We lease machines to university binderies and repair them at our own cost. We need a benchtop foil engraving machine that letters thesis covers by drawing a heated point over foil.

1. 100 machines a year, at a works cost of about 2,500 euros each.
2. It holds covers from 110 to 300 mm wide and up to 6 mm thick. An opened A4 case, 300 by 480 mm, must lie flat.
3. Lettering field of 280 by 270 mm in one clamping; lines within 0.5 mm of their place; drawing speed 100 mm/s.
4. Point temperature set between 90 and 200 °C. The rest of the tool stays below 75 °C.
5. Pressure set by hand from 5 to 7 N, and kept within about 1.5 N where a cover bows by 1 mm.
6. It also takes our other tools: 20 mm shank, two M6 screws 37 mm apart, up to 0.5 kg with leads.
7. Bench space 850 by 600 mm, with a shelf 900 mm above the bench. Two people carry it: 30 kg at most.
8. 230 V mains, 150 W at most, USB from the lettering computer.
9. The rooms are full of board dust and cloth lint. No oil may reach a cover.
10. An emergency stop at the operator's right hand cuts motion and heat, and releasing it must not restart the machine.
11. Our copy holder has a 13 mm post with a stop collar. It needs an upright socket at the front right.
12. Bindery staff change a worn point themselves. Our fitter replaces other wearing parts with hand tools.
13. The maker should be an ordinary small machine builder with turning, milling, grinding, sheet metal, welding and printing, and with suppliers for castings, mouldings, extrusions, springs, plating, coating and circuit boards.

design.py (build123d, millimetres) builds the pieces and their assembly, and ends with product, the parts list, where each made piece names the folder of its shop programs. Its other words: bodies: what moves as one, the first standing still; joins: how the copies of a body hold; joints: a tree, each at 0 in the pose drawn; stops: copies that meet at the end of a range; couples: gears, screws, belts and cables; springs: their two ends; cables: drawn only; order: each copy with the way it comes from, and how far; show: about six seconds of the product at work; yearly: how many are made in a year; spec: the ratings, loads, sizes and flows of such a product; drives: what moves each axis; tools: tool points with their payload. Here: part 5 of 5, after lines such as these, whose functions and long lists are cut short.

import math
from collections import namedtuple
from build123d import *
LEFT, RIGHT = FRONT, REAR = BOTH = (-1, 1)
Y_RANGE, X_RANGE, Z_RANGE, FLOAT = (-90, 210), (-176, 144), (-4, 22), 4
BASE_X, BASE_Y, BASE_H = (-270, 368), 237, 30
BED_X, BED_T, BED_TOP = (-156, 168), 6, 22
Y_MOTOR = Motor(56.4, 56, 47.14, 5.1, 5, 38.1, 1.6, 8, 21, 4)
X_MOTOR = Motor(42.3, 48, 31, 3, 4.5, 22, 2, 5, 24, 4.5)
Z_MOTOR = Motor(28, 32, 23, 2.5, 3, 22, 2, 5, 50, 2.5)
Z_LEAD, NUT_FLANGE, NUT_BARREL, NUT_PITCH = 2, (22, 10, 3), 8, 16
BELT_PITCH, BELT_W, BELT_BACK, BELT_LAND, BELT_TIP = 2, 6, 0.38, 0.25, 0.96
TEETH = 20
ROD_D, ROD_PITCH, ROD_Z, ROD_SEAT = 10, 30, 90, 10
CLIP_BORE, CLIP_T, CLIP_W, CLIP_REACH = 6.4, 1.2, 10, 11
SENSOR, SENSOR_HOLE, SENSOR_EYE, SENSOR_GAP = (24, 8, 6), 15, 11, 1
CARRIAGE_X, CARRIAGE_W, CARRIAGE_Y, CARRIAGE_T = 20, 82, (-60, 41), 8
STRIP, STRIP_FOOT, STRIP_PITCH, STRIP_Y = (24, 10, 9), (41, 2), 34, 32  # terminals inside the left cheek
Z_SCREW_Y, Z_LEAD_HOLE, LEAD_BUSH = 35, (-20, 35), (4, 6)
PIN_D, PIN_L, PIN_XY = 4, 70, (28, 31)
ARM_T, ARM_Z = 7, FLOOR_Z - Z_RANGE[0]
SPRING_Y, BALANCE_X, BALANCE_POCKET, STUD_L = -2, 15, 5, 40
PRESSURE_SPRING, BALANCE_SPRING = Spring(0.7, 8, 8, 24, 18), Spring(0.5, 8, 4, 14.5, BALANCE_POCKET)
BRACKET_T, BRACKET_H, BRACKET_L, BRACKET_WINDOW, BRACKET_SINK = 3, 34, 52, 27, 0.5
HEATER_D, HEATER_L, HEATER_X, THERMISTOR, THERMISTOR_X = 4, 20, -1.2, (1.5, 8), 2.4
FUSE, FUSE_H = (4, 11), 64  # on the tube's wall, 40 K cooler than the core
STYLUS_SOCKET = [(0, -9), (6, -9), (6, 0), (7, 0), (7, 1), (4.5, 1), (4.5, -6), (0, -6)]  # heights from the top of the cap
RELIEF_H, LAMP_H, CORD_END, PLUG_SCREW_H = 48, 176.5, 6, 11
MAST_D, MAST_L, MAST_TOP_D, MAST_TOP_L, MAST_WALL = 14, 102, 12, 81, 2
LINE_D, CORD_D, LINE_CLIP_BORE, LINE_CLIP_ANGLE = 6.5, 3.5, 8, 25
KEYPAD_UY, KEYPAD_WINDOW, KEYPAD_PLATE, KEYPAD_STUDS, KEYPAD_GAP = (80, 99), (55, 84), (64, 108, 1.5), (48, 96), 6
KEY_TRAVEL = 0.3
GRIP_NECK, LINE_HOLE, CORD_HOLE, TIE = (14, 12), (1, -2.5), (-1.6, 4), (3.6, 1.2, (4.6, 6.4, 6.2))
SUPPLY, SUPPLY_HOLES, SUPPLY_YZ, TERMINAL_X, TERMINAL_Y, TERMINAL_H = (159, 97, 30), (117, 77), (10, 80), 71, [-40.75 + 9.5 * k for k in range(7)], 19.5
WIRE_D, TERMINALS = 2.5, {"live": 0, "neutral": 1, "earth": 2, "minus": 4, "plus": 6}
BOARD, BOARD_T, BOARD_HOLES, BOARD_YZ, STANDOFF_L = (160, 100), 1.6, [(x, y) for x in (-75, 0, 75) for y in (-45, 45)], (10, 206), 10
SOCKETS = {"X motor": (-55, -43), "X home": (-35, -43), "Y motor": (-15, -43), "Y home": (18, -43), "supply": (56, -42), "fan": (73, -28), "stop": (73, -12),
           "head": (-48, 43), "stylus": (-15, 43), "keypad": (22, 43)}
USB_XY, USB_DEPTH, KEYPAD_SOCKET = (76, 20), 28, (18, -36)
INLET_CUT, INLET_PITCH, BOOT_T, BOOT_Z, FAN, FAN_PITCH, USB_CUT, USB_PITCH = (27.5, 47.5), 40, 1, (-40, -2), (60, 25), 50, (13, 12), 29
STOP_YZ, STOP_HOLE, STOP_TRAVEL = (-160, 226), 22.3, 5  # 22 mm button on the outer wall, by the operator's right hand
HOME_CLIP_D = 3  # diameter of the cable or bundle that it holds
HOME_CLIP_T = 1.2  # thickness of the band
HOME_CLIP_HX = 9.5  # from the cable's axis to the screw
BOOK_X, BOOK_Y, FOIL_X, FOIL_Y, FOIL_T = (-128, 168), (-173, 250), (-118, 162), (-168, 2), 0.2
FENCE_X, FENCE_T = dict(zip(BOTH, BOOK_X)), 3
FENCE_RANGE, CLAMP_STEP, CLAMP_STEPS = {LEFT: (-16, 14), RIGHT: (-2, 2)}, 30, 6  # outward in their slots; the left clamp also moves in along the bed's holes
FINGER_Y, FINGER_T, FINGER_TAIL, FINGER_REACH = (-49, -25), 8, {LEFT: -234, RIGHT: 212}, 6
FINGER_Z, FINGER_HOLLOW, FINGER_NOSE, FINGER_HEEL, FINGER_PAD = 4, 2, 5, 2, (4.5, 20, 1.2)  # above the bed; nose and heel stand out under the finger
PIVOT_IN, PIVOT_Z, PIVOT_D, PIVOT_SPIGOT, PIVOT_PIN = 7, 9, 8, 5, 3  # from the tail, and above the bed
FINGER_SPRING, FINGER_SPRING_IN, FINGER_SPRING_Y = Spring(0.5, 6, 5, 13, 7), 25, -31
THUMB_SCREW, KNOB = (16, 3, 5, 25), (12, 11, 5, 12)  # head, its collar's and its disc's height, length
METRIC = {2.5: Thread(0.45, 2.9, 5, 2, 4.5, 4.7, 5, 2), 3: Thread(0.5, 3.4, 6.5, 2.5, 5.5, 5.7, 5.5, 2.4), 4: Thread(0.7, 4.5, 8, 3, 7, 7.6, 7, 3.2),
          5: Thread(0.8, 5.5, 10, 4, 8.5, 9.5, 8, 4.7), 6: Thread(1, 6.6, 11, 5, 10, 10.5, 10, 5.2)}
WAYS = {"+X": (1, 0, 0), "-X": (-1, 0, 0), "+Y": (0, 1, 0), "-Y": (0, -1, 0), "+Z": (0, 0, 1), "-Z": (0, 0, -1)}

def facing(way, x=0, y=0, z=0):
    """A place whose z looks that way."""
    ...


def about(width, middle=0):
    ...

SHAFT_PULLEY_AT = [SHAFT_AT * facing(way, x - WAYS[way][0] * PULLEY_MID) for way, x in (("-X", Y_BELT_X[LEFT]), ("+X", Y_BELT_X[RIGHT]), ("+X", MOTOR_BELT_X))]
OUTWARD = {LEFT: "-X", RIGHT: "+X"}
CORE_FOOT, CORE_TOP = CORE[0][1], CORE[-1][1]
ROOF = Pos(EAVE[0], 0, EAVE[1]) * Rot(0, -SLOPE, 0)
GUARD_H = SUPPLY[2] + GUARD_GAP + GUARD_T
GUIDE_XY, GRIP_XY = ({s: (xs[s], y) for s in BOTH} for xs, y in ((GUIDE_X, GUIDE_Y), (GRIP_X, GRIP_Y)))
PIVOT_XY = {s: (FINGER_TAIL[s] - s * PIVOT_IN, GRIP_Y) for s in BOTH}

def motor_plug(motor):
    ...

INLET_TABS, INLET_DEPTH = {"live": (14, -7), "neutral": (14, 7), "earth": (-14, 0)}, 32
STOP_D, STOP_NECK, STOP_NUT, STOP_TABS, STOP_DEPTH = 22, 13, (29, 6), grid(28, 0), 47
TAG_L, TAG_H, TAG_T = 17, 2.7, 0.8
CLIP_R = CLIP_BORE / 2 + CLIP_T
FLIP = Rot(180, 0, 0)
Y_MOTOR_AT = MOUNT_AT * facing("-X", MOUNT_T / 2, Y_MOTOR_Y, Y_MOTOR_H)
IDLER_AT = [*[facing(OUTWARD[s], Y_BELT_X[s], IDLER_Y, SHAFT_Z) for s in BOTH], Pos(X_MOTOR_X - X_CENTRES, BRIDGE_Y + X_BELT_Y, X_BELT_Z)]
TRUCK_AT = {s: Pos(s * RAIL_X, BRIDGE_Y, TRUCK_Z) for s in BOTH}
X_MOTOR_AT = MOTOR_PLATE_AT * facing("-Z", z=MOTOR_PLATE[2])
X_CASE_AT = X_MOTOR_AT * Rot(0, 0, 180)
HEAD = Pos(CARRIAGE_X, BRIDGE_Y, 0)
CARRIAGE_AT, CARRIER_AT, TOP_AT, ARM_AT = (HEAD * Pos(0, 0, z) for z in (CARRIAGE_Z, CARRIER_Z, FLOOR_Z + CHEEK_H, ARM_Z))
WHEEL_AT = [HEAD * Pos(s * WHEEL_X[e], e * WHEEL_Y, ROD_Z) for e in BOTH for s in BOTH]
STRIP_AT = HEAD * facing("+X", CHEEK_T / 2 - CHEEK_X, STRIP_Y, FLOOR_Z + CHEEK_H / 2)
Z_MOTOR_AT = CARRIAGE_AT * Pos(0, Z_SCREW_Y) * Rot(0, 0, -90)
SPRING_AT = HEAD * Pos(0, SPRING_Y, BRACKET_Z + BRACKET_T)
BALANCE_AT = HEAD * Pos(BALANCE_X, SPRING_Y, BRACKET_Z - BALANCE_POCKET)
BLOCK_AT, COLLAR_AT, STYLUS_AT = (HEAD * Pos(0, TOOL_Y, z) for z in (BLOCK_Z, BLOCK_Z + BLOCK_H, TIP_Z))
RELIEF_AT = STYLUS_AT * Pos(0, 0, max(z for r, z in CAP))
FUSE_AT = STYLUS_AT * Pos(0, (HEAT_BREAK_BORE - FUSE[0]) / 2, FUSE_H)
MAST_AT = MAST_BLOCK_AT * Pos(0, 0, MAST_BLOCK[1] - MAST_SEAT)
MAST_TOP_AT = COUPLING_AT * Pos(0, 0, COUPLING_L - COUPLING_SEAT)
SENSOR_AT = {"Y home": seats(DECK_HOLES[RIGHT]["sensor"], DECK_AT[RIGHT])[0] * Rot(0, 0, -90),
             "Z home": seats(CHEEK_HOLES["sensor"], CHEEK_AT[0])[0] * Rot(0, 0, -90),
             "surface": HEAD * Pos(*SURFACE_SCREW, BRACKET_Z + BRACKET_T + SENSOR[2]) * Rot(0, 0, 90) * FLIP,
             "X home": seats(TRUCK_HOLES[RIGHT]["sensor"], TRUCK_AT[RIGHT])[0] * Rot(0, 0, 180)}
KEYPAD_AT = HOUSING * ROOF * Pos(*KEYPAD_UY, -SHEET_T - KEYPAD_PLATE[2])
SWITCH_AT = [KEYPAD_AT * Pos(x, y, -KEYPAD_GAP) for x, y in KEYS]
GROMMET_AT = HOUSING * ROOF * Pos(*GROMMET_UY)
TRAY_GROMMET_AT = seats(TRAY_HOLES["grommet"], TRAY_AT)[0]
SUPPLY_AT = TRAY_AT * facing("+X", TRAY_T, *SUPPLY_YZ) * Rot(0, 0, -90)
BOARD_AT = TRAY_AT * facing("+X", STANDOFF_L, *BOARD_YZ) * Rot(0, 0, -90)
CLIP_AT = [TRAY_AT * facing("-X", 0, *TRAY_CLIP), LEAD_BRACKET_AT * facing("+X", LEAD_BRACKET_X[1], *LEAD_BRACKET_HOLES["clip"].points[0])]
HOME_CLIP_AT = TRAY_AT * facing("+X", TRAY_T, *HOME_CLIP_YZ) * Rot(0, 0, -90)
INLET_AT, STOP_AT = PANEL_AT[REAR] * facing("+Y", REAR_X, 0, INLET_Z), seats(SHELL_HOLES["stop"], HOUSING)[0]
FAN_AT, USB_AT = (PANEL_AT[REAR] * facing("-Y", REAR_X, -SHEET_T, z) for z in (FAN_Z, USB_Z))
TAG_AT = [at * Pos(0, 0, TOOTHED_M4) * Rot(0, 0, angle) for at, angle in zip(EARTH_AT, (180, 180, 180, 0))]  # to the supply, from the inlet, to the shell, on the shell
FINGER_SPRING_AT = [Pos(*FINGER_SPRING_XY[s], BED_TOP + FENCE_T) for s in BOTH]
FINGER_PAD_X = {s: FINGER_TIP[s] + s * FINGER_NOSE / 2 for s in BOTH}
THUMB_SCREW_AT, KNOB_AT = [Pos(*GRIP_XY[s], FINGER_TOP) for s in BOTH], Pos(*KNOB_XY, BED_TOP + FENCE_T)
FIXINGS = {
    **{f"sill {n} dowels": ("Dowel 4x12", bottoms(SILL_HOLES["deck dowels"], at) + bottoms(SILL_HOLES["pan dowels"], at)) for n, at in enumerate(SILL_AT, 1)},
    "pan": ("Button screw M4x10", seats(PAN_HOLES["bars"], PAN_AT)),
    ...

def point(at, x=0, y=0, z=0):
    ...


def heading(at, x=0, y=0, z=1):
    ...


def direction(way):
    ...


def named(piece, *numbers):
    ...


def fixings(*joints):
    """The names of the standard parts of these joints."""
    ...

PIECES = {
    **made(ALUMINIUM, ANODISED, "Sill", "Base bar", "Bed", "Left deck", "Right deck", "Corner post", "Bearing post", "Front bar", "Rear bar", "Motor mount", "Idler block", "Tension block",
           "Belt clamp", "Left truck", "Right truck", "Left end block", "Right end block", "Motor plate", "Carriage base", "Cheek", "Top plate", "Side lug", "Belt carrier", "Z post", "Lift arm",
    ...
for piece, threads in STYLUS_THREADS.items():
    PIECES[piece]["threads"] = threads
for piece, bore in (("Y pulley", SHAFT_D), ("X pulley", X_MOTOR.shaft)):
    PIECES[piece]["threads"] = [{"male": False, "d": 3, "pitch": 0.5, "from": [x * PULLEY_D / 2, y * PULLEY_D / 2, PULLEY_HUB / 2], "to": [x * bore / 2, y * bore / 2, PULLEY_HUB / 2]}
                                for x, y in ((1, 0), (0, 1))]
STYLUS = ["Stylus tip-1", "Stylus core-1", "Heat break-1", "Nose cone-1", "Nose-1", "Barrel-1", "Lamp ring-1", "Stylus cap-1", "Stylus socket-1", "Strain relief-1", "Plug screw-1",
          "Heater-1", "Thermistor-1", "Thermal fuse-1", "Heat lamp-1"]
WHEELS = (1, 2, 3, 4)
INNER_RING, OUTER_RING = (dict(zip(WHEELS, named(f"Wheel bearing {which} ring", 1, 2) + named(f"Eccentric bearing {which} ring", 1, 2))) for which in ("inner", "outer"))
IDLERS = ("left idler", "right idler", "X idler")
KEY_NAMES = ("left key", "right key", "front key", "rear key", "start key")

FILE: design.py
BODIES = {
    "frame": [],
    "bridge": [*named("Y rail carriage", 1, 2), "Left truck-1", "Right truck-1", "Left end block-1", "Right end block-1", *named("Guide rod", 1, 2), "Spine-1", "X scale-1", *named("Pillar", 1, 2, 3, 4),
               "Motor plate-1", "X motor-1", "X belt-1", "Idler bearing-3", "Spacer-3", "End sensor-1", "Lead bracket-1", "Cable clip-2", *named("Belt clamp", 1, 2), *named("Belt comb", 1, 2),
               *fixings("trucks", "end blocks", "spine", "spine lock", "X home", "Y target", "Y clamps", "X idler", "X idler washer", "X idler nut", "X motor", "pillars",
                        "lead bracket", "bridge clip nut", "bridge clip")],
    "carriage": ["Carriage base-1", *named("Cheek", 1, 2), "Top plate-1", "Carriage cover-1", *named("Side lug", 1, 2), *named("X buffer", 1, 2), "Belt carrier-1", "Belt comb-3", "Belt anchor-1",
                 *INNER_RING.values(), *named("Eccentric bush", 1, 2), *named("Eccentric spacer", 1, 2), *named("Spacer", 4, 5), "Z post-1", "Z rail-1", "Z motor-1", "Guide pin-1", "Lead bush-1",
                 "Face sensor-2", "Terminal strip-1", "Mast block-1", "Mast-1", "Mast coupling-1", "Mast top-1", "Line bush-1",
                 *fixings("X anchor", "front axles", "rear axles", "Z post", "Z rail", "Z motor", "Z home", "terminal strip", "cheeks", "carrier", "lugs", "top plate", "carriage cover", "mast block", "mast")],
    "lift": ["Lift arm-1", "Lift bush-1", "Lead nut-1", "Spring post-1", "Pressure spring-1", "Balance spring-1", *fixings("lead nut", "Z target", "surface target")],
    "tool": ["Float bracket-1", "Z rail carriage-1", "Face sensor-3", "Tool block-1", *named("Cross pin", 1, 2), *named("Pin sleeve", 1, 2), "Collar-1", *STYLUS,
             *fixings("bracket", "surface", "block dowels", "tool block", "collar", "stylus")],
    "cross shaft": ["Cross shaft-1", *named("Shaft bearing inner ring", 1, 2), *named("Shaft collar", 1, 2), *named("Y pulley", 1, 2, 3), *fixings("shaft")],
    "Y rotor": ["Y motor shaft-1", "Y pulley-4", *fixings("Y pulley")],
    "X rotor": ["X motor shaft-1", "X pulley-1", *fixings("X pulley")],
    "Z rotor": ["Lead screw-1"],
    **{idler: [f"Idler-{n}"] for n, idler in enumerate(IDLERS, 1)},
    **{f"wheel {n}": [f"Wheel-{n}", OUTER_RING[n]] for n in WHEELS},
    **{key: [f"Key-{n}", f"Key plunger-{n}"] for n, key in enumerate(KEY_NAMES, 1)},
    "stop button": ["Stop button head-1"],
    "fan": ["Fan rotor-1"],
    "adjuster": ["Adjuster-1"],
    "left thumb screw": ["Thumb screw-1"],
    "right thumb screw": ["Thumb screw-2"],
    "fence knob": ["Fence knob-1"],
    "left fence": ["Left fence-1", "Pivot post-1", "Finger spring-1"],
    "right fence": ["Right fence-1", "Pivot post-2", "Finger spring-2"],
    "left finger": ["Left finger-1", "Finger pad-1", *fixings("left finger pin")],
    "right finger": ["Right finger-1", "Finger pad-2", *fixings("right finger pin")],
    "work": ["Book cover-1", "Foil-1", *named("Tape", 1, 2)],
}


def slide(name, on, moves, at, axis, travel, **more):
    return {"name": name, "type": "slide", "on": on, "moves": moves, "at": at, "axis": direction(axis), "range": travel, **more}


def hinge(body, on, at):
    return {"name": body, "type": "hinge", "on": on, "moves": body, "at": point(at), "axis": [abs(v) for v in heading(at)]}


def hand_screw(body, on, at, d, lift, *pressed, **more):
    """A nut or screw that comes off its thread after rising so far."""
    pitch = METRIC[d].pitch
    return {"name": body, "type": "screw", "on": on, "moves": body, "at": point(at), "axis": WAYS["+Z"], "pitch": pitch, "range": (0, 360 * math.ceil(lift / pitch + 0.1)),
            "comes_out": True, "holds_by": list(pressed), **more}


def swing(along, height, floor):
    """How far a finger turns until an edge, so far along from its pin and so high above the bed, comes down to this floor."""
    return math.degrees(math.asin((PIVOT_Z - floor) / math.hypot(along, PIVOT_Z - height)) - math.atan2(PIVOT_Z - height, along))


SIDES = {LEFT: "Left", RIGHT: "Right"}
OPEN_TURNS = 6  # of a thumb screw, for its finger to open fully
FINGER_RANGE = {s: (-swing(abs(PIVOT_XY[s][0] - FINGER_PAD_X[s]) + FINGER_PAD[0] / 2, FINGER_Z - FINGER_PAD[2], 0), swing(PIVOT_IN, FINGER_Z, FENCE_T)) for s in BOTH}
CLAMP_STOPS = [{"joint": f"{side.lower()} {part}", "at": at, "between": between} for n, (s, side) in enumerate(SIDES.items(), 1) for part, at, *between in (
    *[("fence", end, f"{side} fence-1", f"Keeper bush-{n}") for end in FENCE_RANGE[s]],
    ("finger", FINGER_RANGE[s][0], f"Finger pad-{n}", "Bed-1"), ("finger", FINGER_RANGE[s][1], f"{side} finger-1", f"{side} fence-1"))]
FINGER_SPRINGS = [{"copy": f"Finger spring-{n}", "from": [f"{side.lower()} fence", point(at)], "to": [f"{side.lower()} finger", point(at, z=FINGER_SPRING.fitted)]}
                  for n, (side, at) in enumerate(zip(SIDES.values(), FINGER_SPRING_AT), 1)]


def work_clamp(side, screw, *slackened):
    name = SIDES[side]
    fence, finger = f"{name.lower()} fence", f"{name.lower()} finger"
    return [slide(fence, "frame", fence, [*GUIDE_XY[side], BED_TOP], OUTWARD[side], FENCE_RANGE[side], after=dict.fromkeys(slackened, 180), holds_by=[f"{name} clamp base-1", f"{name} fence-1"]),
            {"name": finger, "type": "hinge", "on": fence, "moves": finger, "at": [*PIVOT_XY[side], BED_TOP + PIVOT_Z], "axis": (0, side, 0), "range": FINGER_RANGE[side],
             "after": {slackened[0]: 360 * OPEN_TURNS}, "holds_by": [screw, f"{name} finger-1"]}]


JOINTS = [
    slide("Y", "frame", "bridge", point(TRUCK_AT[RIGHT]), "+Y", Y_RANGE),
    slide("X", "bridge", "carriage", point(HEAD, z=ROD_Z), "+X", X_RANGE),
    slide("Z", "carriage", "lift", point(ARM_AT, *PIN_XY), "+Z", Z_RANGE, after={"float": FLOAT}),
    slide("float", "lift", "tool", point(SPRING_AT), "+Z", (0, FLOAT)),
    hinge("cross shaft", "frame", SHAFT_PULLEY_AT[1]),
    hinge("Y rotor", "frame", Y_MOTOR_AT),
    hinge("X rotor", "bridge", X_MOTOR_AT),
    hinge("Z rotor", "carriage", Z_MOTOR_AT),
    *[hinge(idler, on, at) for idler, on, at in zip(IDLERS, ("frame", "frame", "bridge"), IDLER_AT)],
    *[hinge(f"wheel {n}", "carriage", at) for n, at in zip(WHEELS, WHEEL_AT)],
    *[slide(key, "frame", key, point(at), heading(at, z=-1), (0, KEY_TRAVEL), holds_by=[f"Key switch-{n}", f"Key plunger-{n}"]) for n, (key, at) in enumerate(zip(KEY_NAMES, SWITCH_AT), 1)],
    slide("stop button", "frame", "stop button", point(STOP_AT), heading(STOP_AT, z=-1), (0, STOP_TRAVEL), holds_by=["Stop button-1", "Stop button head-1"]),
    hinge("fan", "frame", FAN_AT),
    hand_screw("adjuster", "lift", SPRING_AT, 4, STUD_L + 1 - ARM_T - BRACKET_T - PRESSURE_SPRING.fitted, "Pressure spring-1", "Adjuster-1"),
    *[hand_screw(f"{side.lower()} thumb screw", "frame", at, 5, THUMB_SCREW[3] - FINGER_Z - FINGER_T, f"{side} finger-1", f"Thumb screw-{n}")
      for n, (side, at) in enumerate(zip(SIDES.values(), THUMB_SCREW_AT), 1)],
    hand_screw("fence knob", "frame", KNOB_AT, 5, KNOB[3] - FENCE_T, "Right fence-1", "Fence knob-1"),
    *work_clamp(LEFT, "Thumb screw-1", "left thumb screw"),
    *work_clamp(RIGHT, "Thumb screw-2", "right thumb screw", "fence knob"),
    slide("work", "frame", "work", [0, 0, BED_TOP], "-Y", (0, BASE_Y + BOOK_Y[1]), loose=True),
]

DEGREES_A_MM = 360 / (TEETH * BELT_PITCH)
COUPLES = [
    {"follows": "cross shaft", "drive": "Y", "ratio": -DEGREES_A_MM, "between": ["Belt clamp-2", "Y pulley-2"], "belt": "Y belt-2"},
    {"follows": "Y rotor", "drive": "cross shaft", "between": ["Y pulley-4", "Y pulley-3"], "belt": "Motor belt-1"},
    {"follows": "left idler", "drive": "cross shaft", "between": ["Idler-1", "Y pulley-1"], "belt": "Y belt-1"},
    {"follows": "right idler", "drive": "cross shaft", "between": ["Idler-2", "Y pulley-2"], "belt": "Y belt-2"},
    {"follows": "X rotor", "drive": "X", "ratio": DEGREES_A_MM, "between": ["Belt carrier-1", "X pulley-1"], "belt": "X belt-1"},
    {"follows": "X idler", "drive": "X rotor", "between": ["Idler-3", "X pulley-1"], "belt": "X belt-1"},
    {"follows": "Z rotor", "drive": "Z", "ratio": -360 / Z_LEAD, "between": ["Lead screw-1", "Lead nut-1"], "unit": True},
    *[{"follows": f"wheel {n}", "drive": "X", "between": [f"Wheel-{n}", f"Guide rod-{(n + 1) // 2}"], "friction": True} for n in WHEELS],
]


def joined(how, host, *names):
    return [[name, host, how] for name in names]


# Axles, set screws on shafts, sensor targets and the spring post also have threadlocker
JOINS = [
    # shoulder and collar hold the shaft's bearings lengthwise; a drop of low-strength threadlocker keeps the outer rings from turning in their sliding seats
    *joined("glue", "Bearing post-1", "Shaft bearing outer ring-1"), *joined("glue", "Motor mount-1", "Shaft bearing outer ring-2"),
    *[[OUTER_RING[n], f"Wheel-{n}", "snap"] for n in WHEELS],
    *joined("press", "Sill-1", *fixings("sill 1 dowels")), *joined("press", "Sill-2", *fixings("sill 2 dowels")),
    *joined("press", "Right deck-1", *fixings("mount dowels")), *joined("press", "Tool block-1", *fixings("block dowels")),
    *joined("press", "Left fence-1", "Pivot post-1"), *joined("press", "Right fence-1", "Pivot post-2"),
    *joined("press", "Left finger-1", *fixings("left finger pin")), *joined("press", "Right finger-1", *fixings("right finger pin")),
    ["Roof grommet-1", "Shell-1", "snap"], *joined("clamp", "Roof grommet-1", "Cable tie-1", "Line clip-1"),
    ["Inlet boot-1", "Mains inlet-1", "press"], ["Boot tie-1", "Inlet boot-1", "clamp"],
    *joined("press", "Carriage base-1", "Guide pin-1", "Lead bush-1"), *joined("press", "Lift arm-1", "Lift bush-1"),
    *joined("press", "Mast top-1", "Line bush-1"), *joined("press", "Tool block-1", *named("Cross pin", 1, 2)),
    *[[f"Pin sleeve-{n}", f"Cross pin-{n}", "press"] for n in (1, 2)],
    *joined("press", "Inner wall-1", *fixings("wall nuts")), *joined("press", "Front panel-1", *fixings("front plate nuts", "front shell nuts")),
    *joined("press", "Rear panel-1", *fixings("rear plate nuts", "rear shell nuts"), *named("Earth stud", 1, 2, 3)), *joined("press", "Shell-1", *named("Keypad stud", 1, 2, 3, 4), "Earth stud-4"),
    *joined("press", "Tray-1", *fixings("tray nuts", "terminal cover nuts"), *named("Standoff", 1, 2, 3, 4, 5, 6)), *joined("press", "Lead bracket-1", *fixings("bridge clip nut")),
    *joined("glue", "Spine-1", "X scale-1"), *joined("glue", "Ledge-1", "Y scale-1"), *joined("glue", "Front panel-1", "Name plate-1"),
    *[[f"X buffer-{n}", f"Side lug-{n}", "glue"] for n in (1, 2)], *joined("glue", "Left finger-1", "Finger pad-1"), *joined("glue", "Right finger-1", "Finger pad-2"),
    *joined("glue", "Mast coupling-1", "Mast-1", "Mast top-1"), *joined("glue", "Stylus core-1", "Heater-1", "Thermistor-1"),
    *joined("glue", "Heat break-1", "Thermal fuse-1"), *joined("glue", "Barrel-1", "Heat lamp-1"),
    *joined("solder", "Keypad board-1", *named("Key switch", 1, 2, 3, 4, 5)),
    # the tape sticks to both foil and work
    ["Foil-1", "Book cover-1", "rests"], *joined("glue", "Foil-1", *named("Tape", 1, 2)),
]


def put(way, travel, *names):
    return {"put": list(names), "from": direction(way), "travel": travel}


def first(*names):
    return {"put": list(names)}


def fasten(*joints):
    """The steps that bring these joints' standard parts in, each along its own axis."""
    steps = []
    for joint in joints:
        piece, places = FIXINGS[joint]
        ways = [tuple(heading(at)) for at in places]
        travel = float(piece.rpartition("x")[2]) + 8 if "screw" in piece else 12
        steps += [put(way, travel, *[name for name, own in zip(fixings(joint), ways) if own == way]) for way in dict.fromkeys(ways)]
    return steps


def group(name, way, travel, *steps):
    return [{"group": name, "steps": list(steps)}, put(way, travel, "@" + name)]


def threaded(*names):
    return [{"put": [name], "in_place": "threaded"} for name in names]


def wheel(n, way, spacer):
    return group(f"wheel {n}", way, 30, first(f"Wheel-{n}"), put("+Z", 12, OUTER_RING[n], INNER_RING[n]), put("+Z", 10, spacer))


def clamp_steps(n, side):
    return group(f"clamp {n}", "+Z", 20, first(f"{side} fence-1"), put("+Z", 10, f"Pivot post-{n}", f"Finger spring-{n}"),
                 *group(f"finger {n}", "+Z", 20, first(f"{side} finger-1"), put("-Z", 10, f"Finger pad-{n}")), put("-Y", 30, *fixings(f"{side.lower()} finger pin")))


UNDER_ROOF = heading(ROOF, z=-1)
CARRIAGE_STEPS = [
    first("Carriage base-1"), put("+Z", 20, "Guide pin-1", "Lead bush-1"), put("+Z", 20, "Z post-1"), *fasten("Z post"),
    put("-Y", 30, "Z rail-1", "Z rail carriage-1"), *fasten("Z rail"),
    *wheel(1, "-Z", "Spacer-4"), *wheel(2, "-Z", "Spacer-5"), *fasten("front axles"),
    put("-Z", 60, "Z motor-1", "Lead screw-1"), *fasten("Z motor"),
    *group("lift arm", "+Z", 90, first("Lift arm-1"), put("+Z", 15, "Lift bush-1", "Spring post-1"), *fasten("Z target", "surface target")),
    put("+Z", 45, "Lead nut-1"), *fasten("lead nut"), put("+Z", 50, "Balance spring-1"),
    put("+Z", 90, "Float bracket-1"), *fasten("bracket"), put("+Z", 40, "Face sensor-3", "Pressure spring-1"), *fasten("surface"), put("+Z", 40, "Adjuster-1"),
    *group("left cheek", "-X", 30, first("Cheek-1"), put("+X", 15, "Face sensor-2", "Terminal strip-1"), *fasten("Z home", "terminal strip")), put("+X", 30, "Cheek-2"), *fasten("cheeks"),
    *group("belt carrier", "-Z", 40, first("Belt carrier-1"), put("+Y", 10, "Belt comb-3"), put("+Y", 10, "Belt anchor-1"), *fasten("X anchor")), *fasten("carrier"),
    put("-X", 15, "Side lug-1"), put("+X", 15, "Side lug-2"), *fasten("lugs"), put("-X", 10, "X buffer-1"), put("+X", 10, "X buffer-2"),
    *group("tool block", "-Y", 30, first("Tool block-1"), *fasten("block dowels")), *fasten("tool block"), put("-Y", 15, *named("Pin sleeve", 1, 2)), put("-X", 60, *named("Cross pin", 1, 2)),
    put("+Z", 40, "Top plate-1"), *fasten("top plate"), put("+Z", 15, "Mast block-1"), *fasten("mast block")]
BRIDGE_STEPS = [
    *CARRIAGE_STEPS, put("-X", 300, "Guide rod-1"), *[put("-X", 440, name) for name in ("Spine-1", "Guide rod-2", "X scale-1")],
    put("-X", 20, "Left end block-1"), put("+X", 20, "Right end block-1"), *fasten("spine", "spine lock"),
    # with the rods in place, the eccentrics press the rear wheels on, and their screws lock them
    *wheel(3, "+Y", "Eccentric spacer-1"), *wheel(4, "+Y", "Eccentric spacer-2"), put("-Z", 15, *named("Eccentric bush", 1, 2)), *fasten("rear axles"),
    put("-Z", 20, "Left truck-1"), *group("right truck", "-Z", 20, first("Right truck-1"), put("+Z", 10, "End sensor-1"), *fasten("X home", "Y target")), *fasten("end blocks"),
    put("+Z", 40, "Spacer-3"), put("+Z", 40, "Idler-3", "Idler bearing-3"), *fasten("X idler washer", "X idler", "X idler nut")]
STYLUS_STEPS = [
    first("Stylus core-1"), put("+Z", 25, "Heater-1", "Thermistor-1"), put("+Z", 15, "Heat break-1"), put("+Z", 35, "Thermal fuse-1"), put("-Z", 85, "Nose-1"), put("-Z", 40, "Nose cone-1"),
    put("-Z", 15, "Stylus tip-1"), put("+Z", 15, "Barrel-1"), put("+Z", 90, "Collar-1"), *fasten("stylus"), put("-Y", 10, "Heat lamp-1"),
    put("+Z", 20, "Lamp ring-1"), put("+Z", 15, "Stylus cap-1"), put("+Z", 15, "Stylus socket-1"), put("+Z", 15, "Strain relief-1", "Plug screw-1")]
ORDER = [
    # base
    first("Pan-1"), *[step for n in (1, 2) for step in group(f"sill {n}", "+Z", 20, first(f"Sill-{n}"), *fasten(f"sill {n} dowels"))],
    put("+Z", 40, *named("Base bar", 1, 2)), *fasten("pan"), put("-Z", 15, *named("Foot", 1, 2, 3, 4)),
    *group("bed", "+Z", 40, first("Bed-1"), put("-Z", 15, "Left clamp base-1"), *fasten("left tongue"), put("-Z", 15, "Right clamp base-1"), *fasten("right tongue")),
    *fasten("bed", "level"), put("+Z", 30, "Book cover-1"), put("+Z", 20, "Foil-1"), put("+Z", 20, *named("Tape", 1, 2)),
    *clamp_steps(1, "Left"), *clamp_steps(2, "Right"),
    put("+Z", 30, *named("Keeper bush", 1, 2), *named("Thumb screw", 1, 2), "Fence knob-1"), put("+Z", 30, *named("Keeper", 1, 2)), *fasten("keepers"),
    # frame
    *group("left side", "+Z", 20, first("Left deck-1"), put("+Z", 10, "Corner post-1", "Bearing post-1"), *fasten("left posts"),
           put("-X", 15, "Shaft bearing outer ring-1", "Shaft bearing inner ring-1")),
    *group("right side", "+Z", 60, first("Right deck-1"), put("+Z", 10, *named("Corner post", 2, 3)), *fasten("right posts", "mount dowels")), *fasten("decks", "sills"),
    put("+Z", 45, "Front bar-1", "Rear bar-1"), *fasten("cross bars"),
    *[put("+Z", 50, f"Y rail-{n}", f"Y rail carriage-{n}") for n in (1, 2)], *fasten("Y rails"), put("+Z", 50, *named("Y buffer", 1, 2, 3, 4), "Face sensor-1"), *fasten("buffers", "Y home"),
    # Y drive
    put("+X", 680, "Cross shaft-1"), put("+X", 80, "Y pulley-2"), put("+X", 70, "Y pulley-3"),
    *group("motor mount", "+X", 45, first("Motor mount-1"), put("+X", 15, "Shaft bearing outer ring-2", "Shaft bearing inner ring-2")), *fasten("mount"),
    put("+X", 35, "Shaft collar-2"), put("-X", 60, "Shaft collar-1"), put("-X", 30, "Y pulley-1"), *fasten("shaft"),
    *group("Y motor", "+X", 60, first("Y motor-1", "Y motor shaft-1"), put("-X", 20, "Y pulley-4"), *fasten("Y pulley")),
    *threaded("Motor belt-1"), *fasten("Y motor"),  # this endless belt is hung over its pulley before the mount goes on
    put("+Z", 30, *named("Idler block", 1, 2)), put("-Y", 30, *named("Tension block", 1, 2)), *fasten("tension blocks", "idler blocks", "jacks"),
    *[step for n, s in enumerate(BOTH, 1) for step in (put(OUTWARD[s], 30, f"Spacer-{n}"), put(OUTWARD[s], 30, f"Idler-{n}", f"Idler bearing-{n}"))], *fasten("Y idlers"),
    # electrics
    *group("tray", "+Z", 40, first("Tray-1"), *fasten("tray nuts", "terminal cover nuts"), put("-X", 15, *named("Standoff", 1, 2, 3, 4, 5, 6), "Cable clip-1"), *fasten("tray clip"),
           put("+X", 10, "Tray grommet-1", "Sensor lead clip-1"), *fasten("home clip washer", "home clip")), *fasten("tray foot"),
    put("+X", 60, "Power supply-1", "Main board-1"), *fasten("supply", "board"), put("+X", 60, "Terminal cover-1"), *fasten("terminal cover"),
    # bridge
    *group("bridge", "+Z", 60, *BRIDGE_STEPS), *fasten("trucks"),
    put("+Z", 30, *named("Belt comb", 1, 2)), *threaded("Y belt-1", "Y belt-2"), put("+Z", 30, *named("Belt clamp", 1, 2)), *fasten("Y clamps"),
    put("+Z", 40, *named("Pillar", 1, 2, 3, 4)),
    *group("X motor", "+Z", 45, first("X motor-1", "X motor shaft-1"), put("-Z", 30, "Motor plate-1"), *fasten("X motor"), put("-Z", 25, "X pulley-1"), *fasten("X pulley")),
    *group("lead bracket", "-Y", 30, first("Lead bracket-1"), *fasten("bridge clip nut"), put("+X", 10, "Cable clip-2"), *fasten("bridge clip")), *fasten("pillars", "lead bracket"),
    *threaded("X belt-1"),  # its ends slip into the carrier's groove from both sides while the anchor's screws are slack
    *group("stylus", "+Z", 180, *STYLUS_STEPS), *fasten("collar"),
    *group("mast", "+Z", 110, first("Mast-1"), put("+Z", 25, "Mast coupling-1"), put("+Z", 25, "Mast top-1"), put("+Z", 25, "Line bush-1")), *fasten("mast"),
    put("+Y", 15, "Carriage cover-1"), *fasten("carriage cover"),
    # covers
    put("+Z", 60, "Left cover-1", "Ledge-1"), *fasten("lips", "cover washer", "cover end"), put("+Z", 20, "Y scale-1"),
    *group("front panel", "-Y", 40, first("Front panel-1"), *fasten("front plate nuts", "front shell nuts"), put("-Y", 10, "Name plate-1")), *fasten("foot washers", "panel foot"),
    *group("rear panel", "+Y", 50, first("Rear panel-1"), *fasten("rear plate nuts", "rear shell nuts"), put("+Y", 40, *named("Earth stud", 1, 2, 3), "Mains inlet-1"), *fasten("inlet"),
           put("-Y", 40, "Inlet boot-1", "USB socket-1"), put("-Y", 30, "Boot tie-1"), put("-Y", 40, "Fan-1", "Fan rotor-1"), *fasten("usb", "fan", "fan nuts"),
           *fasten("panel earth bond"), put("-Y", 20, *named("Earth terminal", 1, 2, 3)), *fasten("panel earth lock", "panel earth nut")),
    *group("front plate", "-Y", 15, first("Front plate-1"), put("-Y", 15, "Holed block-1"), put("-Y", 55, *fixings("holed block"))), put("+Y", 15, "Rear plate-1"), *fasten("plate foot", "plates", "tray"),
    *group("inner wall", "+Z", 270, first("Inner wall-1"), *fasten("wall nuts")), *fasten("front wall washers", "rear wall washers", "wall"),

    *group("shell", heading(ROOF, 1, 0, 0), 180, first("Shell-1"), put(heading(ROOF), 20, *named("Keypad stud", 1, 2, 3, 4), "Roof grommet-1"), put("+X", 20, "Earth stud-4"),
           put("+X", 25, "Stop button-1", "Stop button head-1"), put("-X", 25, "Stop button nut-1"), put("-X", 25, "Stop button contacts-1"),
           put(UNDER_ROOF, 20, "Keypad plate-1"), put(UNDER_ROOF, 20, *named("Key", 1, 2, 3, 4, 5), *named("Keypad spacer", 1, 2, 3, 4)),
           *group("keypad board", UNDER_ROOF, 20, first("Keypad board-1"), *[put(heading(ROOF), 10, f"Key switch-{n}", f"Key plunger-{n}") for n in (1, 2, 3, 4, 5)]), *fasten("keypad"),
           *fasten("shell earth bond"), put("-X", 20, "Earth terminal-4"), *fasten("shell earth lock", "shell earth nut"), {"put": ["Cable tie-1"], "in_place": "tied"}), *fasten("shell"),
    put(heading(ROOF), 15, "Line clip-1"), *fasten("line clip", "line clip nut"),
]


def cable(d, colour, start, *way):
    """start and the last of way are terminals: a body and a place whose z is the way out.
    Between them stand points on the frame, or a body's name before the points that it carries."""
    *between, end = way
    body, stations = "frame", []
    for item in between:
        if isinstance(item, str):
            body = item
        else:
            stations.append((body, Vector(item)))
    spots = [start[1].position, *[p for _, p in stations], end[1].position]
    ways = [((b - a).normalized() / (b - a).length + (c - b).normalized() / (c - b).length).normalized() for a, b, c in zip(spots, spots[1:], spots[2:])]
    through = [[body, point(Pos(p)), point(Pos(w))] for (body, p), w in zip(stations, ways)]
    return {"d": d, "finish": f"{colour} rubber", "through": [[start[0], point(start[1]), heading(start[1])], *through, [end[0], point(end[1]), heading(end[1], z=-1)]]}


def socket(name, x=0, y=0):
    return "frame", BOARD_AT * Pos(*SOCKETS[name], BOARD_T + 2) * Pos(x, y)


def to_supply(name):
    """Through the terminal cover to one of the supply's screws."""
    at = SUPPLY_AT * Pos(TERMINAL_X, TERMINAL_Y[TERMINALS[name]])
    return point(at, z=GUARD_H + 1), ("frame", at * Pos(0, 0, TERMINAL_H))


def from_inlet(name):
    """From one of the inlet's tabs out through the boot."""
    at = INLET_AT * Pos(*INLET_TABS[name])
    return ("frame", at * Pos(0, 0, -INLET_DEPTH) * FLIP), point(at, z=BOOT_Z[0] - 1)


def earth_tag(k):
    return "frame", TAG_AT[k] * facing("+X", TAG_L, 0, TAG_H)


def plug(body, at, motor):
    return body, at * facing("-Y", *motor_plug(motor))


def sensor_tail(body, name):
    return body, SENSOR_AT[name] * facing("-X", SENSOR_HOLE - SENSOR[0], 0, SENSOR[2] / 2)


def in_stylus(way, x, y, z):
    return "tool", STYLUS_AT * facing(way, x, y, z)


def stylus_pin(x, y):
    return "tool", RELIEF_AT * facing("-Z", x, y, STYLUS_SOCKET[0][1])


def strip_front(along):
    return "carriage", STRIP_AT * facing("+Y", along, STRIP[1] / 2, SENSOR[2] / 2)


def mast_foot(x, y=0):
    return "carriage", MAST_AT * Pos(x, y, 4) * FLIP


def through_tray(x):
    return [point(TRAY_GROMMET_AT, x, 0, z) for z in (-6, 0, 6)]


def through_roof(hole, above):
    return [point(GROMMET_AT, *hole, z) for z in (above, 0, -GRIP_NECK[1], -GRIP_NECK[1] - 2)]


def through_clip(at, y):
    return [point(at, x, CLIP_REACH + y, CLIP_R) for x in (-8, -5, 5, 8)]


CABLES = [
    # overhead line, with a loop under the roof; its cores run from the mast to the terminal strip
    cable(LINE_D, "black", ("carriage", MAST_AT * Pos(0, 0, 4)), "carriage", *[point(MAST_TOP_AT, z=z) for z in (0, MAST_TOP_L - 10, MAST_TOP_L)], (23, -82, 430), (33, -80, 520),
          "frame", (200, 15, 720), (365, 105, 500), (371, 102, 415), *through_roof(LINE_HOLE, 14), (386, 96, 290), (392, 75, 225), (392, 30, 205), (392, -15, 228), (386, -34, 272), (362, -38, 293), socket("head")),
    cable(1.6, "red", mast_foot(-2.2), "carriage", (17.8, -73.5, 183.5), (17.8, -65.5, 175), (16.5, -65.5, 159), (8, -66, 150), (-2, -68, 149), (-11, -68, 139), (-11, -68, 120), (-11, -57, 108),
          (-11, -42, 108), (-11, -31, 118), strip_front(-8)),  # the motor's four
    cable(1.6, "grey", mast_foot(0), "carriage", (20, -72, 183.5), (20, -63, 175), (17.5, -63, 159), (8, -63, 150.5), (-2, -63, 149.5), (-11, -55, 147), (-11, -40, 146), (-11, -28, 139.5),
          strip_front(9)),  # the sensors' four
    # from the strip to the Z motor, a pair to each phase, and to both sensors
    *[cable(1.6, colour, ("carriage", STRIP_AT * Pos(-6, STRIP_Y - Z_LEAD_HOLE[1] - y, STRIP[2])), "carriage", *[point(CARRIAGE_AT, Z_LEAD_HOLE[0] + x, Z_LEAD_HOLE[1] + y, z) for x, z in
            ((1, 19), (0, CARRIAGE_T + 2), (0, -2), (-1, -12), (-5, -21))], plug("carriage", Z_MOTOR_AT * Pos(-y, 0), Z_MOTOR)) for colour, y in (("red", -0.9), ("black", 0.9))],
    cable(1.6, "grey", sensor_tail("carriage", "Z home"), strip_front(5.5)),
    cable(1.6, "grey", sensor_tail("tool", "surface"), "tool", (1, -62, 128), "carriage", (-3, -64, 144), (-10, -63, 139), (-11, -59, 127), (-11, -45, 125), strip_front(-2)),
    # stylus cord, with a loop under the roof, and the wires from its socket down the barrel
    cable(CORD_D, "black", ("tool", RELIEF_AT * Pos(0, 0, CORD_END)), "tool", point(RELIEF_AT, z=RELIEF_H - 4), point(RELIEF_AT, z=RELIEF_H), (33, -106, 300), (54, -103, 298), (81, -90, 279),
          "frame", (114, -60, 239), (138, 5, 182), (125, 30, 184), (114, 32, 228), (132, 28, 262), (182, 42, 264), (215, 56, 270), (228, 85, 313), (246, 100, 338), (293, 120, 346), (333, 126, 355), (354, 116, 366),
          *through_roof(CORD_HOLE, 4), (378, 110, 290), (382, 98, 220), (382, 55, 198), (382, 12, 220), (378, -3, 272), (358, -5, 293), socket("stylus")),
    cable(0.8, "red", stylus_pin(1, 1), ("tool", FUSE_AT * Pos(0.6, 0, FUSE[1]))),
    cable(0.8, "red", ("tool", FUSE_AT * Pos(-0.6, 0, FUSE[1])), "tool", point(FUSE_AT, -1.4, -2.6, FUSE[1] + 3), point(FUSE_AT, -2, -5.2, FUSE[1]), in_stylus("+Z", HEATER_X - 0.7, -0.7, CORE_TOP)),
    cable(0.8, "black", stylus_pin(-1, 1), in_stylus("+Z", HEATER_X + 0.7, 0, CORE_TOP)),
    # the thermistor has two of the socket's poles to itself; the lamp shares the heater's two
    *[cable(0.6, "white", stylus_pin(pole, -1), in_stylus("+Z", THERMISTOR_X, y, CORE_TOP)) for pole, y in zip(BOTH, about(0.7))],
    *[cable(0.6, "yellow", stylus_pin(pole, 1), "tool", point(STYLUS_AT, x, 2, LAMP_H + 6), in_stylus("+Y", x, -4, LAMP_H)) for pole, x in zip(BOTH, about(1.2))],
    # Loop to the bridge: 210 long between two screwed clips, which are 105 to 180 apart. It can sag 60 under the lower one, and the belt is 96 under that.
    cable(4, "grey", plug("bridge", X_CASE_AT, X_MOTOR), "bridge", (290, -98, 127), (304, -106, 128), (314, -103, 138), *through_clip(CLIP_AT[1], 1.2), (315, -88, 181),
          "frame", (314, -40, 180), (314, 3, 194), (316, 3, 226), (319, -28, 239), *through_clip(CLIP_AT[0], -1.2), (318, -52, 290), (308, -72, 293), (306, -89, 286),
          *through_tray(2), (360, -88, 262), (368, -60, 222), socket("X motor")),
    cable(2.5, "grey", sensor_tail("bridge", "X home"), "bridge", (246, -66, 64.5), (252, -80, 64.5), (262, -98, 72), (282, -110, 100), (308, -107, 120), (315, -100, 136),
          *through_clip(CLIP_AT[1], -1.95), (315, -86, 177.5), "frame", (314, -40, 176.5), (314, 6, 192), (316, 6, 228), (319, -26, 242), *through_clip(CLIP_AT[0], 1.95),
          (318, -50, 293), (306, -72, 297), (302, -89, 284), *through_tray(-2), (355, -86, 260), (364, -40, 222), socket("X home")),
    # fixed leads
    cable(5, "grey", plug("frame", Y_MOTOR_AT, Y_MOTOR), (393, 88, 98), (385, 40, 160), (368, 0, 201), socket("Y motor")),
    cable(HOME_CLIP_D, "grey", sensor_tail("frame", "Y home"), (291, 199, 52), (294, 204, 67), (307, 203, 92), (327, 203, 118),
          *[point(HOME_CLIP_AT, -HOME_CLIP_HX, y, HOME_CLIP_D / 2 + HOME_CLIP_T) for y in (-8, -5, 5, 8)],
          (333, 186, 170), (348, 110, 186), (355, 56, 195), (351, 34, 204), socket("Y home")),  # its clip keeps it off the cross shaft and the belts
    cable(WIRE_D, "brown", *from_inlet("live"), (372, 160, 145), (380, 108, 118), (372, 86, 88), *to_supply("live")),
    cable(WIRE_D, "blue", *from_inlet("neutral"), (376, 160, 150), (376, 106, 124), (370, 85, 97), *to_supply("neutral")),
    cable(WIRE_D, "green", *from_inlet("earth"), (365, 187, 118), (369, 198, 85), (370, 222, 70), earth_tag(1)),
    cable(WIRE_D, "green", earth_tag(0), (355, 223, 71), (356, 198, 88), (359, 184, 114), (363, 165, 122), (370, 120, 122), (372, 90, 108), *to_supply("earth")),
    cable(WIRE_D, "black", socket("supply", 2.5), (368, 70, 190), (372, 78, 138), *to_supply("minus")),
    cable(WIRE_D, "red", socket("supply", -2.5), (364, 65, 194), (370, 75, 155), *to_supply("plus")),
    *[cable(1.4, colour, ("frame", FAN_AT * Pos(15 + z, 28, FAN[1])), (350, 160, 225 + z), (356, 98, 222 + z), socket("fan", y=z)) for colour, z in (("red", -1.25), ("black", 1.25))],
    cable(4, "black", ("frame", USB_AT * Pos(0, 0, USB_DEPTH)), ("frame", BOARD_AT * facing("+X", *USB_XY, BOARD_T + 3))),
    # leads to the shell, each 400 long or more: it is wired while it stands beside the machine
    cable(WIRE_D, "green", earth_tag(2), (386, 222, 70), (389, 198, 88), (392, 183, 122), (396, 150, 150), (400, 120, 200), (401, 125, 255), (401, 160, 272), (402, 186, 240), (403, 190, 180), earth_tag(3)),
    *[cable(2, "yellow", ("frame", STOP_AT * Pos(x, y, -STOP_DEPTH) * FLIP), (348, -150, 263 + x), (364, -132, 208 + z), (398, -100, 140 + z), (401, -20, 140 + z), (401, 50, 175 + z),
            (398, 82, 205 + z), (368, 84, 238 + z), socket("stop", y=z)) for (x, y), z in zip(STOP_TABS, about(4))],
    cable(4, "grey", ("frame", KEYPAD_AT * Pos(*KEYPAD_SOCKET, -KEYPAD_GAP - BOARD_T - 2) * FLIP), (358, 64, 316), (373, 62, 270), (375, 58, 180), (374, 50, 135), (372, 30, 124), (372, 14, 145),
          (374, 20, 190), (372, 30, 265), (358, 32, 291), socket("keypad")),
]

product = {
    "name": "XY gantry foil engraving machine",
    "yearly": 100,
    "pieces": PIECES,
    "bodies": BODIES,
    "joins": JOINS,
    "joints": JOINTS,
    "couples": COUPLES,
    "stops": [{"joint": "Y", "at": Y_RANGE[0], "between": ["Y rail carriage-2", "Y buffer-3"]}, {"joint": "Y", "at": Y_RANGE[1], "between": ["Y rail carriage-2", "Y buffer-4"]},
              {"joint": "X", "at": X_RANGE[0], "between": ["X buffer-1", "Left end block-1"]}, {"joint": "X", "at": X_RANGE[1], "between": ["X buffer-2", "Right end block-1"]},
              {"joint": "Z", "at": Z_RANGE[0], "between": ["Lift arm-1", "Carriage base-1"]}, {"joint": "Z", "at": Z_RANGE[1], "between": ["Lift bush-1", "Top plate-1"]},
              {"joint": "float", "at": 0, "between": ["Float bracket-1", "Lift arm-1"]}, {"joint": "float", "at": FLOAT, "between": ["Float bracket-1", "Adjuster-1"]}, *CLAMP_STOPS],
    "springs": [{"copy": "Pressure spring-1", "from": ["tool", point(SPRING_AT)], "to": ["adjuster", point(SPRING_AT, z=PRESSURE_SPRING.fitted)]},
                {"copy": "Balance spring-1", "from": ["lift", point(BALANCE_AT)], "to": ["tool", point(BALANCE_AT, z=BALANCE_SPRING.fitted)]}, *FINGER_SPRINGS],
    # Rated: a 6 mm belt's working pull, or 40% of the Z motor's holding force. Peak: at most two thirds of the holding torque at the set current.
    "drives": [{"joint": "Y", "by": ["Y motor-1", "Y motor shaft-1"], "rated": 26, "peak": 33, "speed": 100},
               {"joint": "X", "by": ["X motor-1", "X motor shaft-1"], "rated": 26, "peak": 43, "speed": 100},
               {"joint": "Z", "by": ["Z motor-1", "Lead screw-1"], "rated": 30, "peak": 45, "speed": 20}],
    "tools": [{"on": "Stylus tip-1", "at": point(STYLUS_AT), "payload_kg": 0.5}],
    # Rails: mains 230 V, 1.7 A at most, from the fused, switched inlet to the supply; earth to its own stud on the rear panel, and from two more to supply and shell.
    #   24 V 6.5 A from the supply to the main board (5 A fuse): fan, sensors and 9 V converter.
    #   24 V through the stop button and the relay in series, 3.5 A at most: three stepper drivers, the heater and the relay's own coil.
    #   After a stop only the start key brings it back: it charges the rail through 68 ohms until the relay pulls in and holds itself.
    #   9 V 0.5 A from the converter to the controller; its own regulator gives 5 V, 50 mA, to drivers, keypad and thermistor.
    # Y motor: driver A3, 0.75 A, fixed lead. X motor: driver A2, 1.5 A, and X home sensor: the loop behind the tray. Y home sensor: fixed lead.
    # Z motor: driver A4, 0.67 A, with Z home and surface sensors: the overhead line and the terminal strip. Heater 0.83 A (Q1), lamp and thermistor: the stylus cord.
    # Fan, stop button, keypad and USB socket: a lead each to their sockets on the main board.
    "cables": CABLES,
    "order": ORDER,
    "show": [{"move": {"Z": 16}, "seconds": 0.8}, {"move": {"X": -80, "Y": 50}, "seconds": 0.8}, {"move": {"Z": 0}, "seconds": 0.8}, {"move": {"Z": -2, "float": 2}, "seconds": 0.2},
             *[{"move": {"X": x, "Y": y}, "seconds": seconds} for x, y, seconds in ((-40, -45, 1), (0, 25, 0.7), (40, -45, 0.7), (85, 50, 1))],
             {"move": {"Z": 0, "float": 0}, "seconds": 0.2}, {"move": {"Z": 6}, "seconds": 0.3}, {"move": {"X": 0, "Y": 0}, "seconds": 0.9}, {"move": {"Z": 0}, "seconds": 0.3}],
    "spec": {"grams": 21000, "volts": 230, "watts": 150, "hot": {"Heater-1": 200}},
}
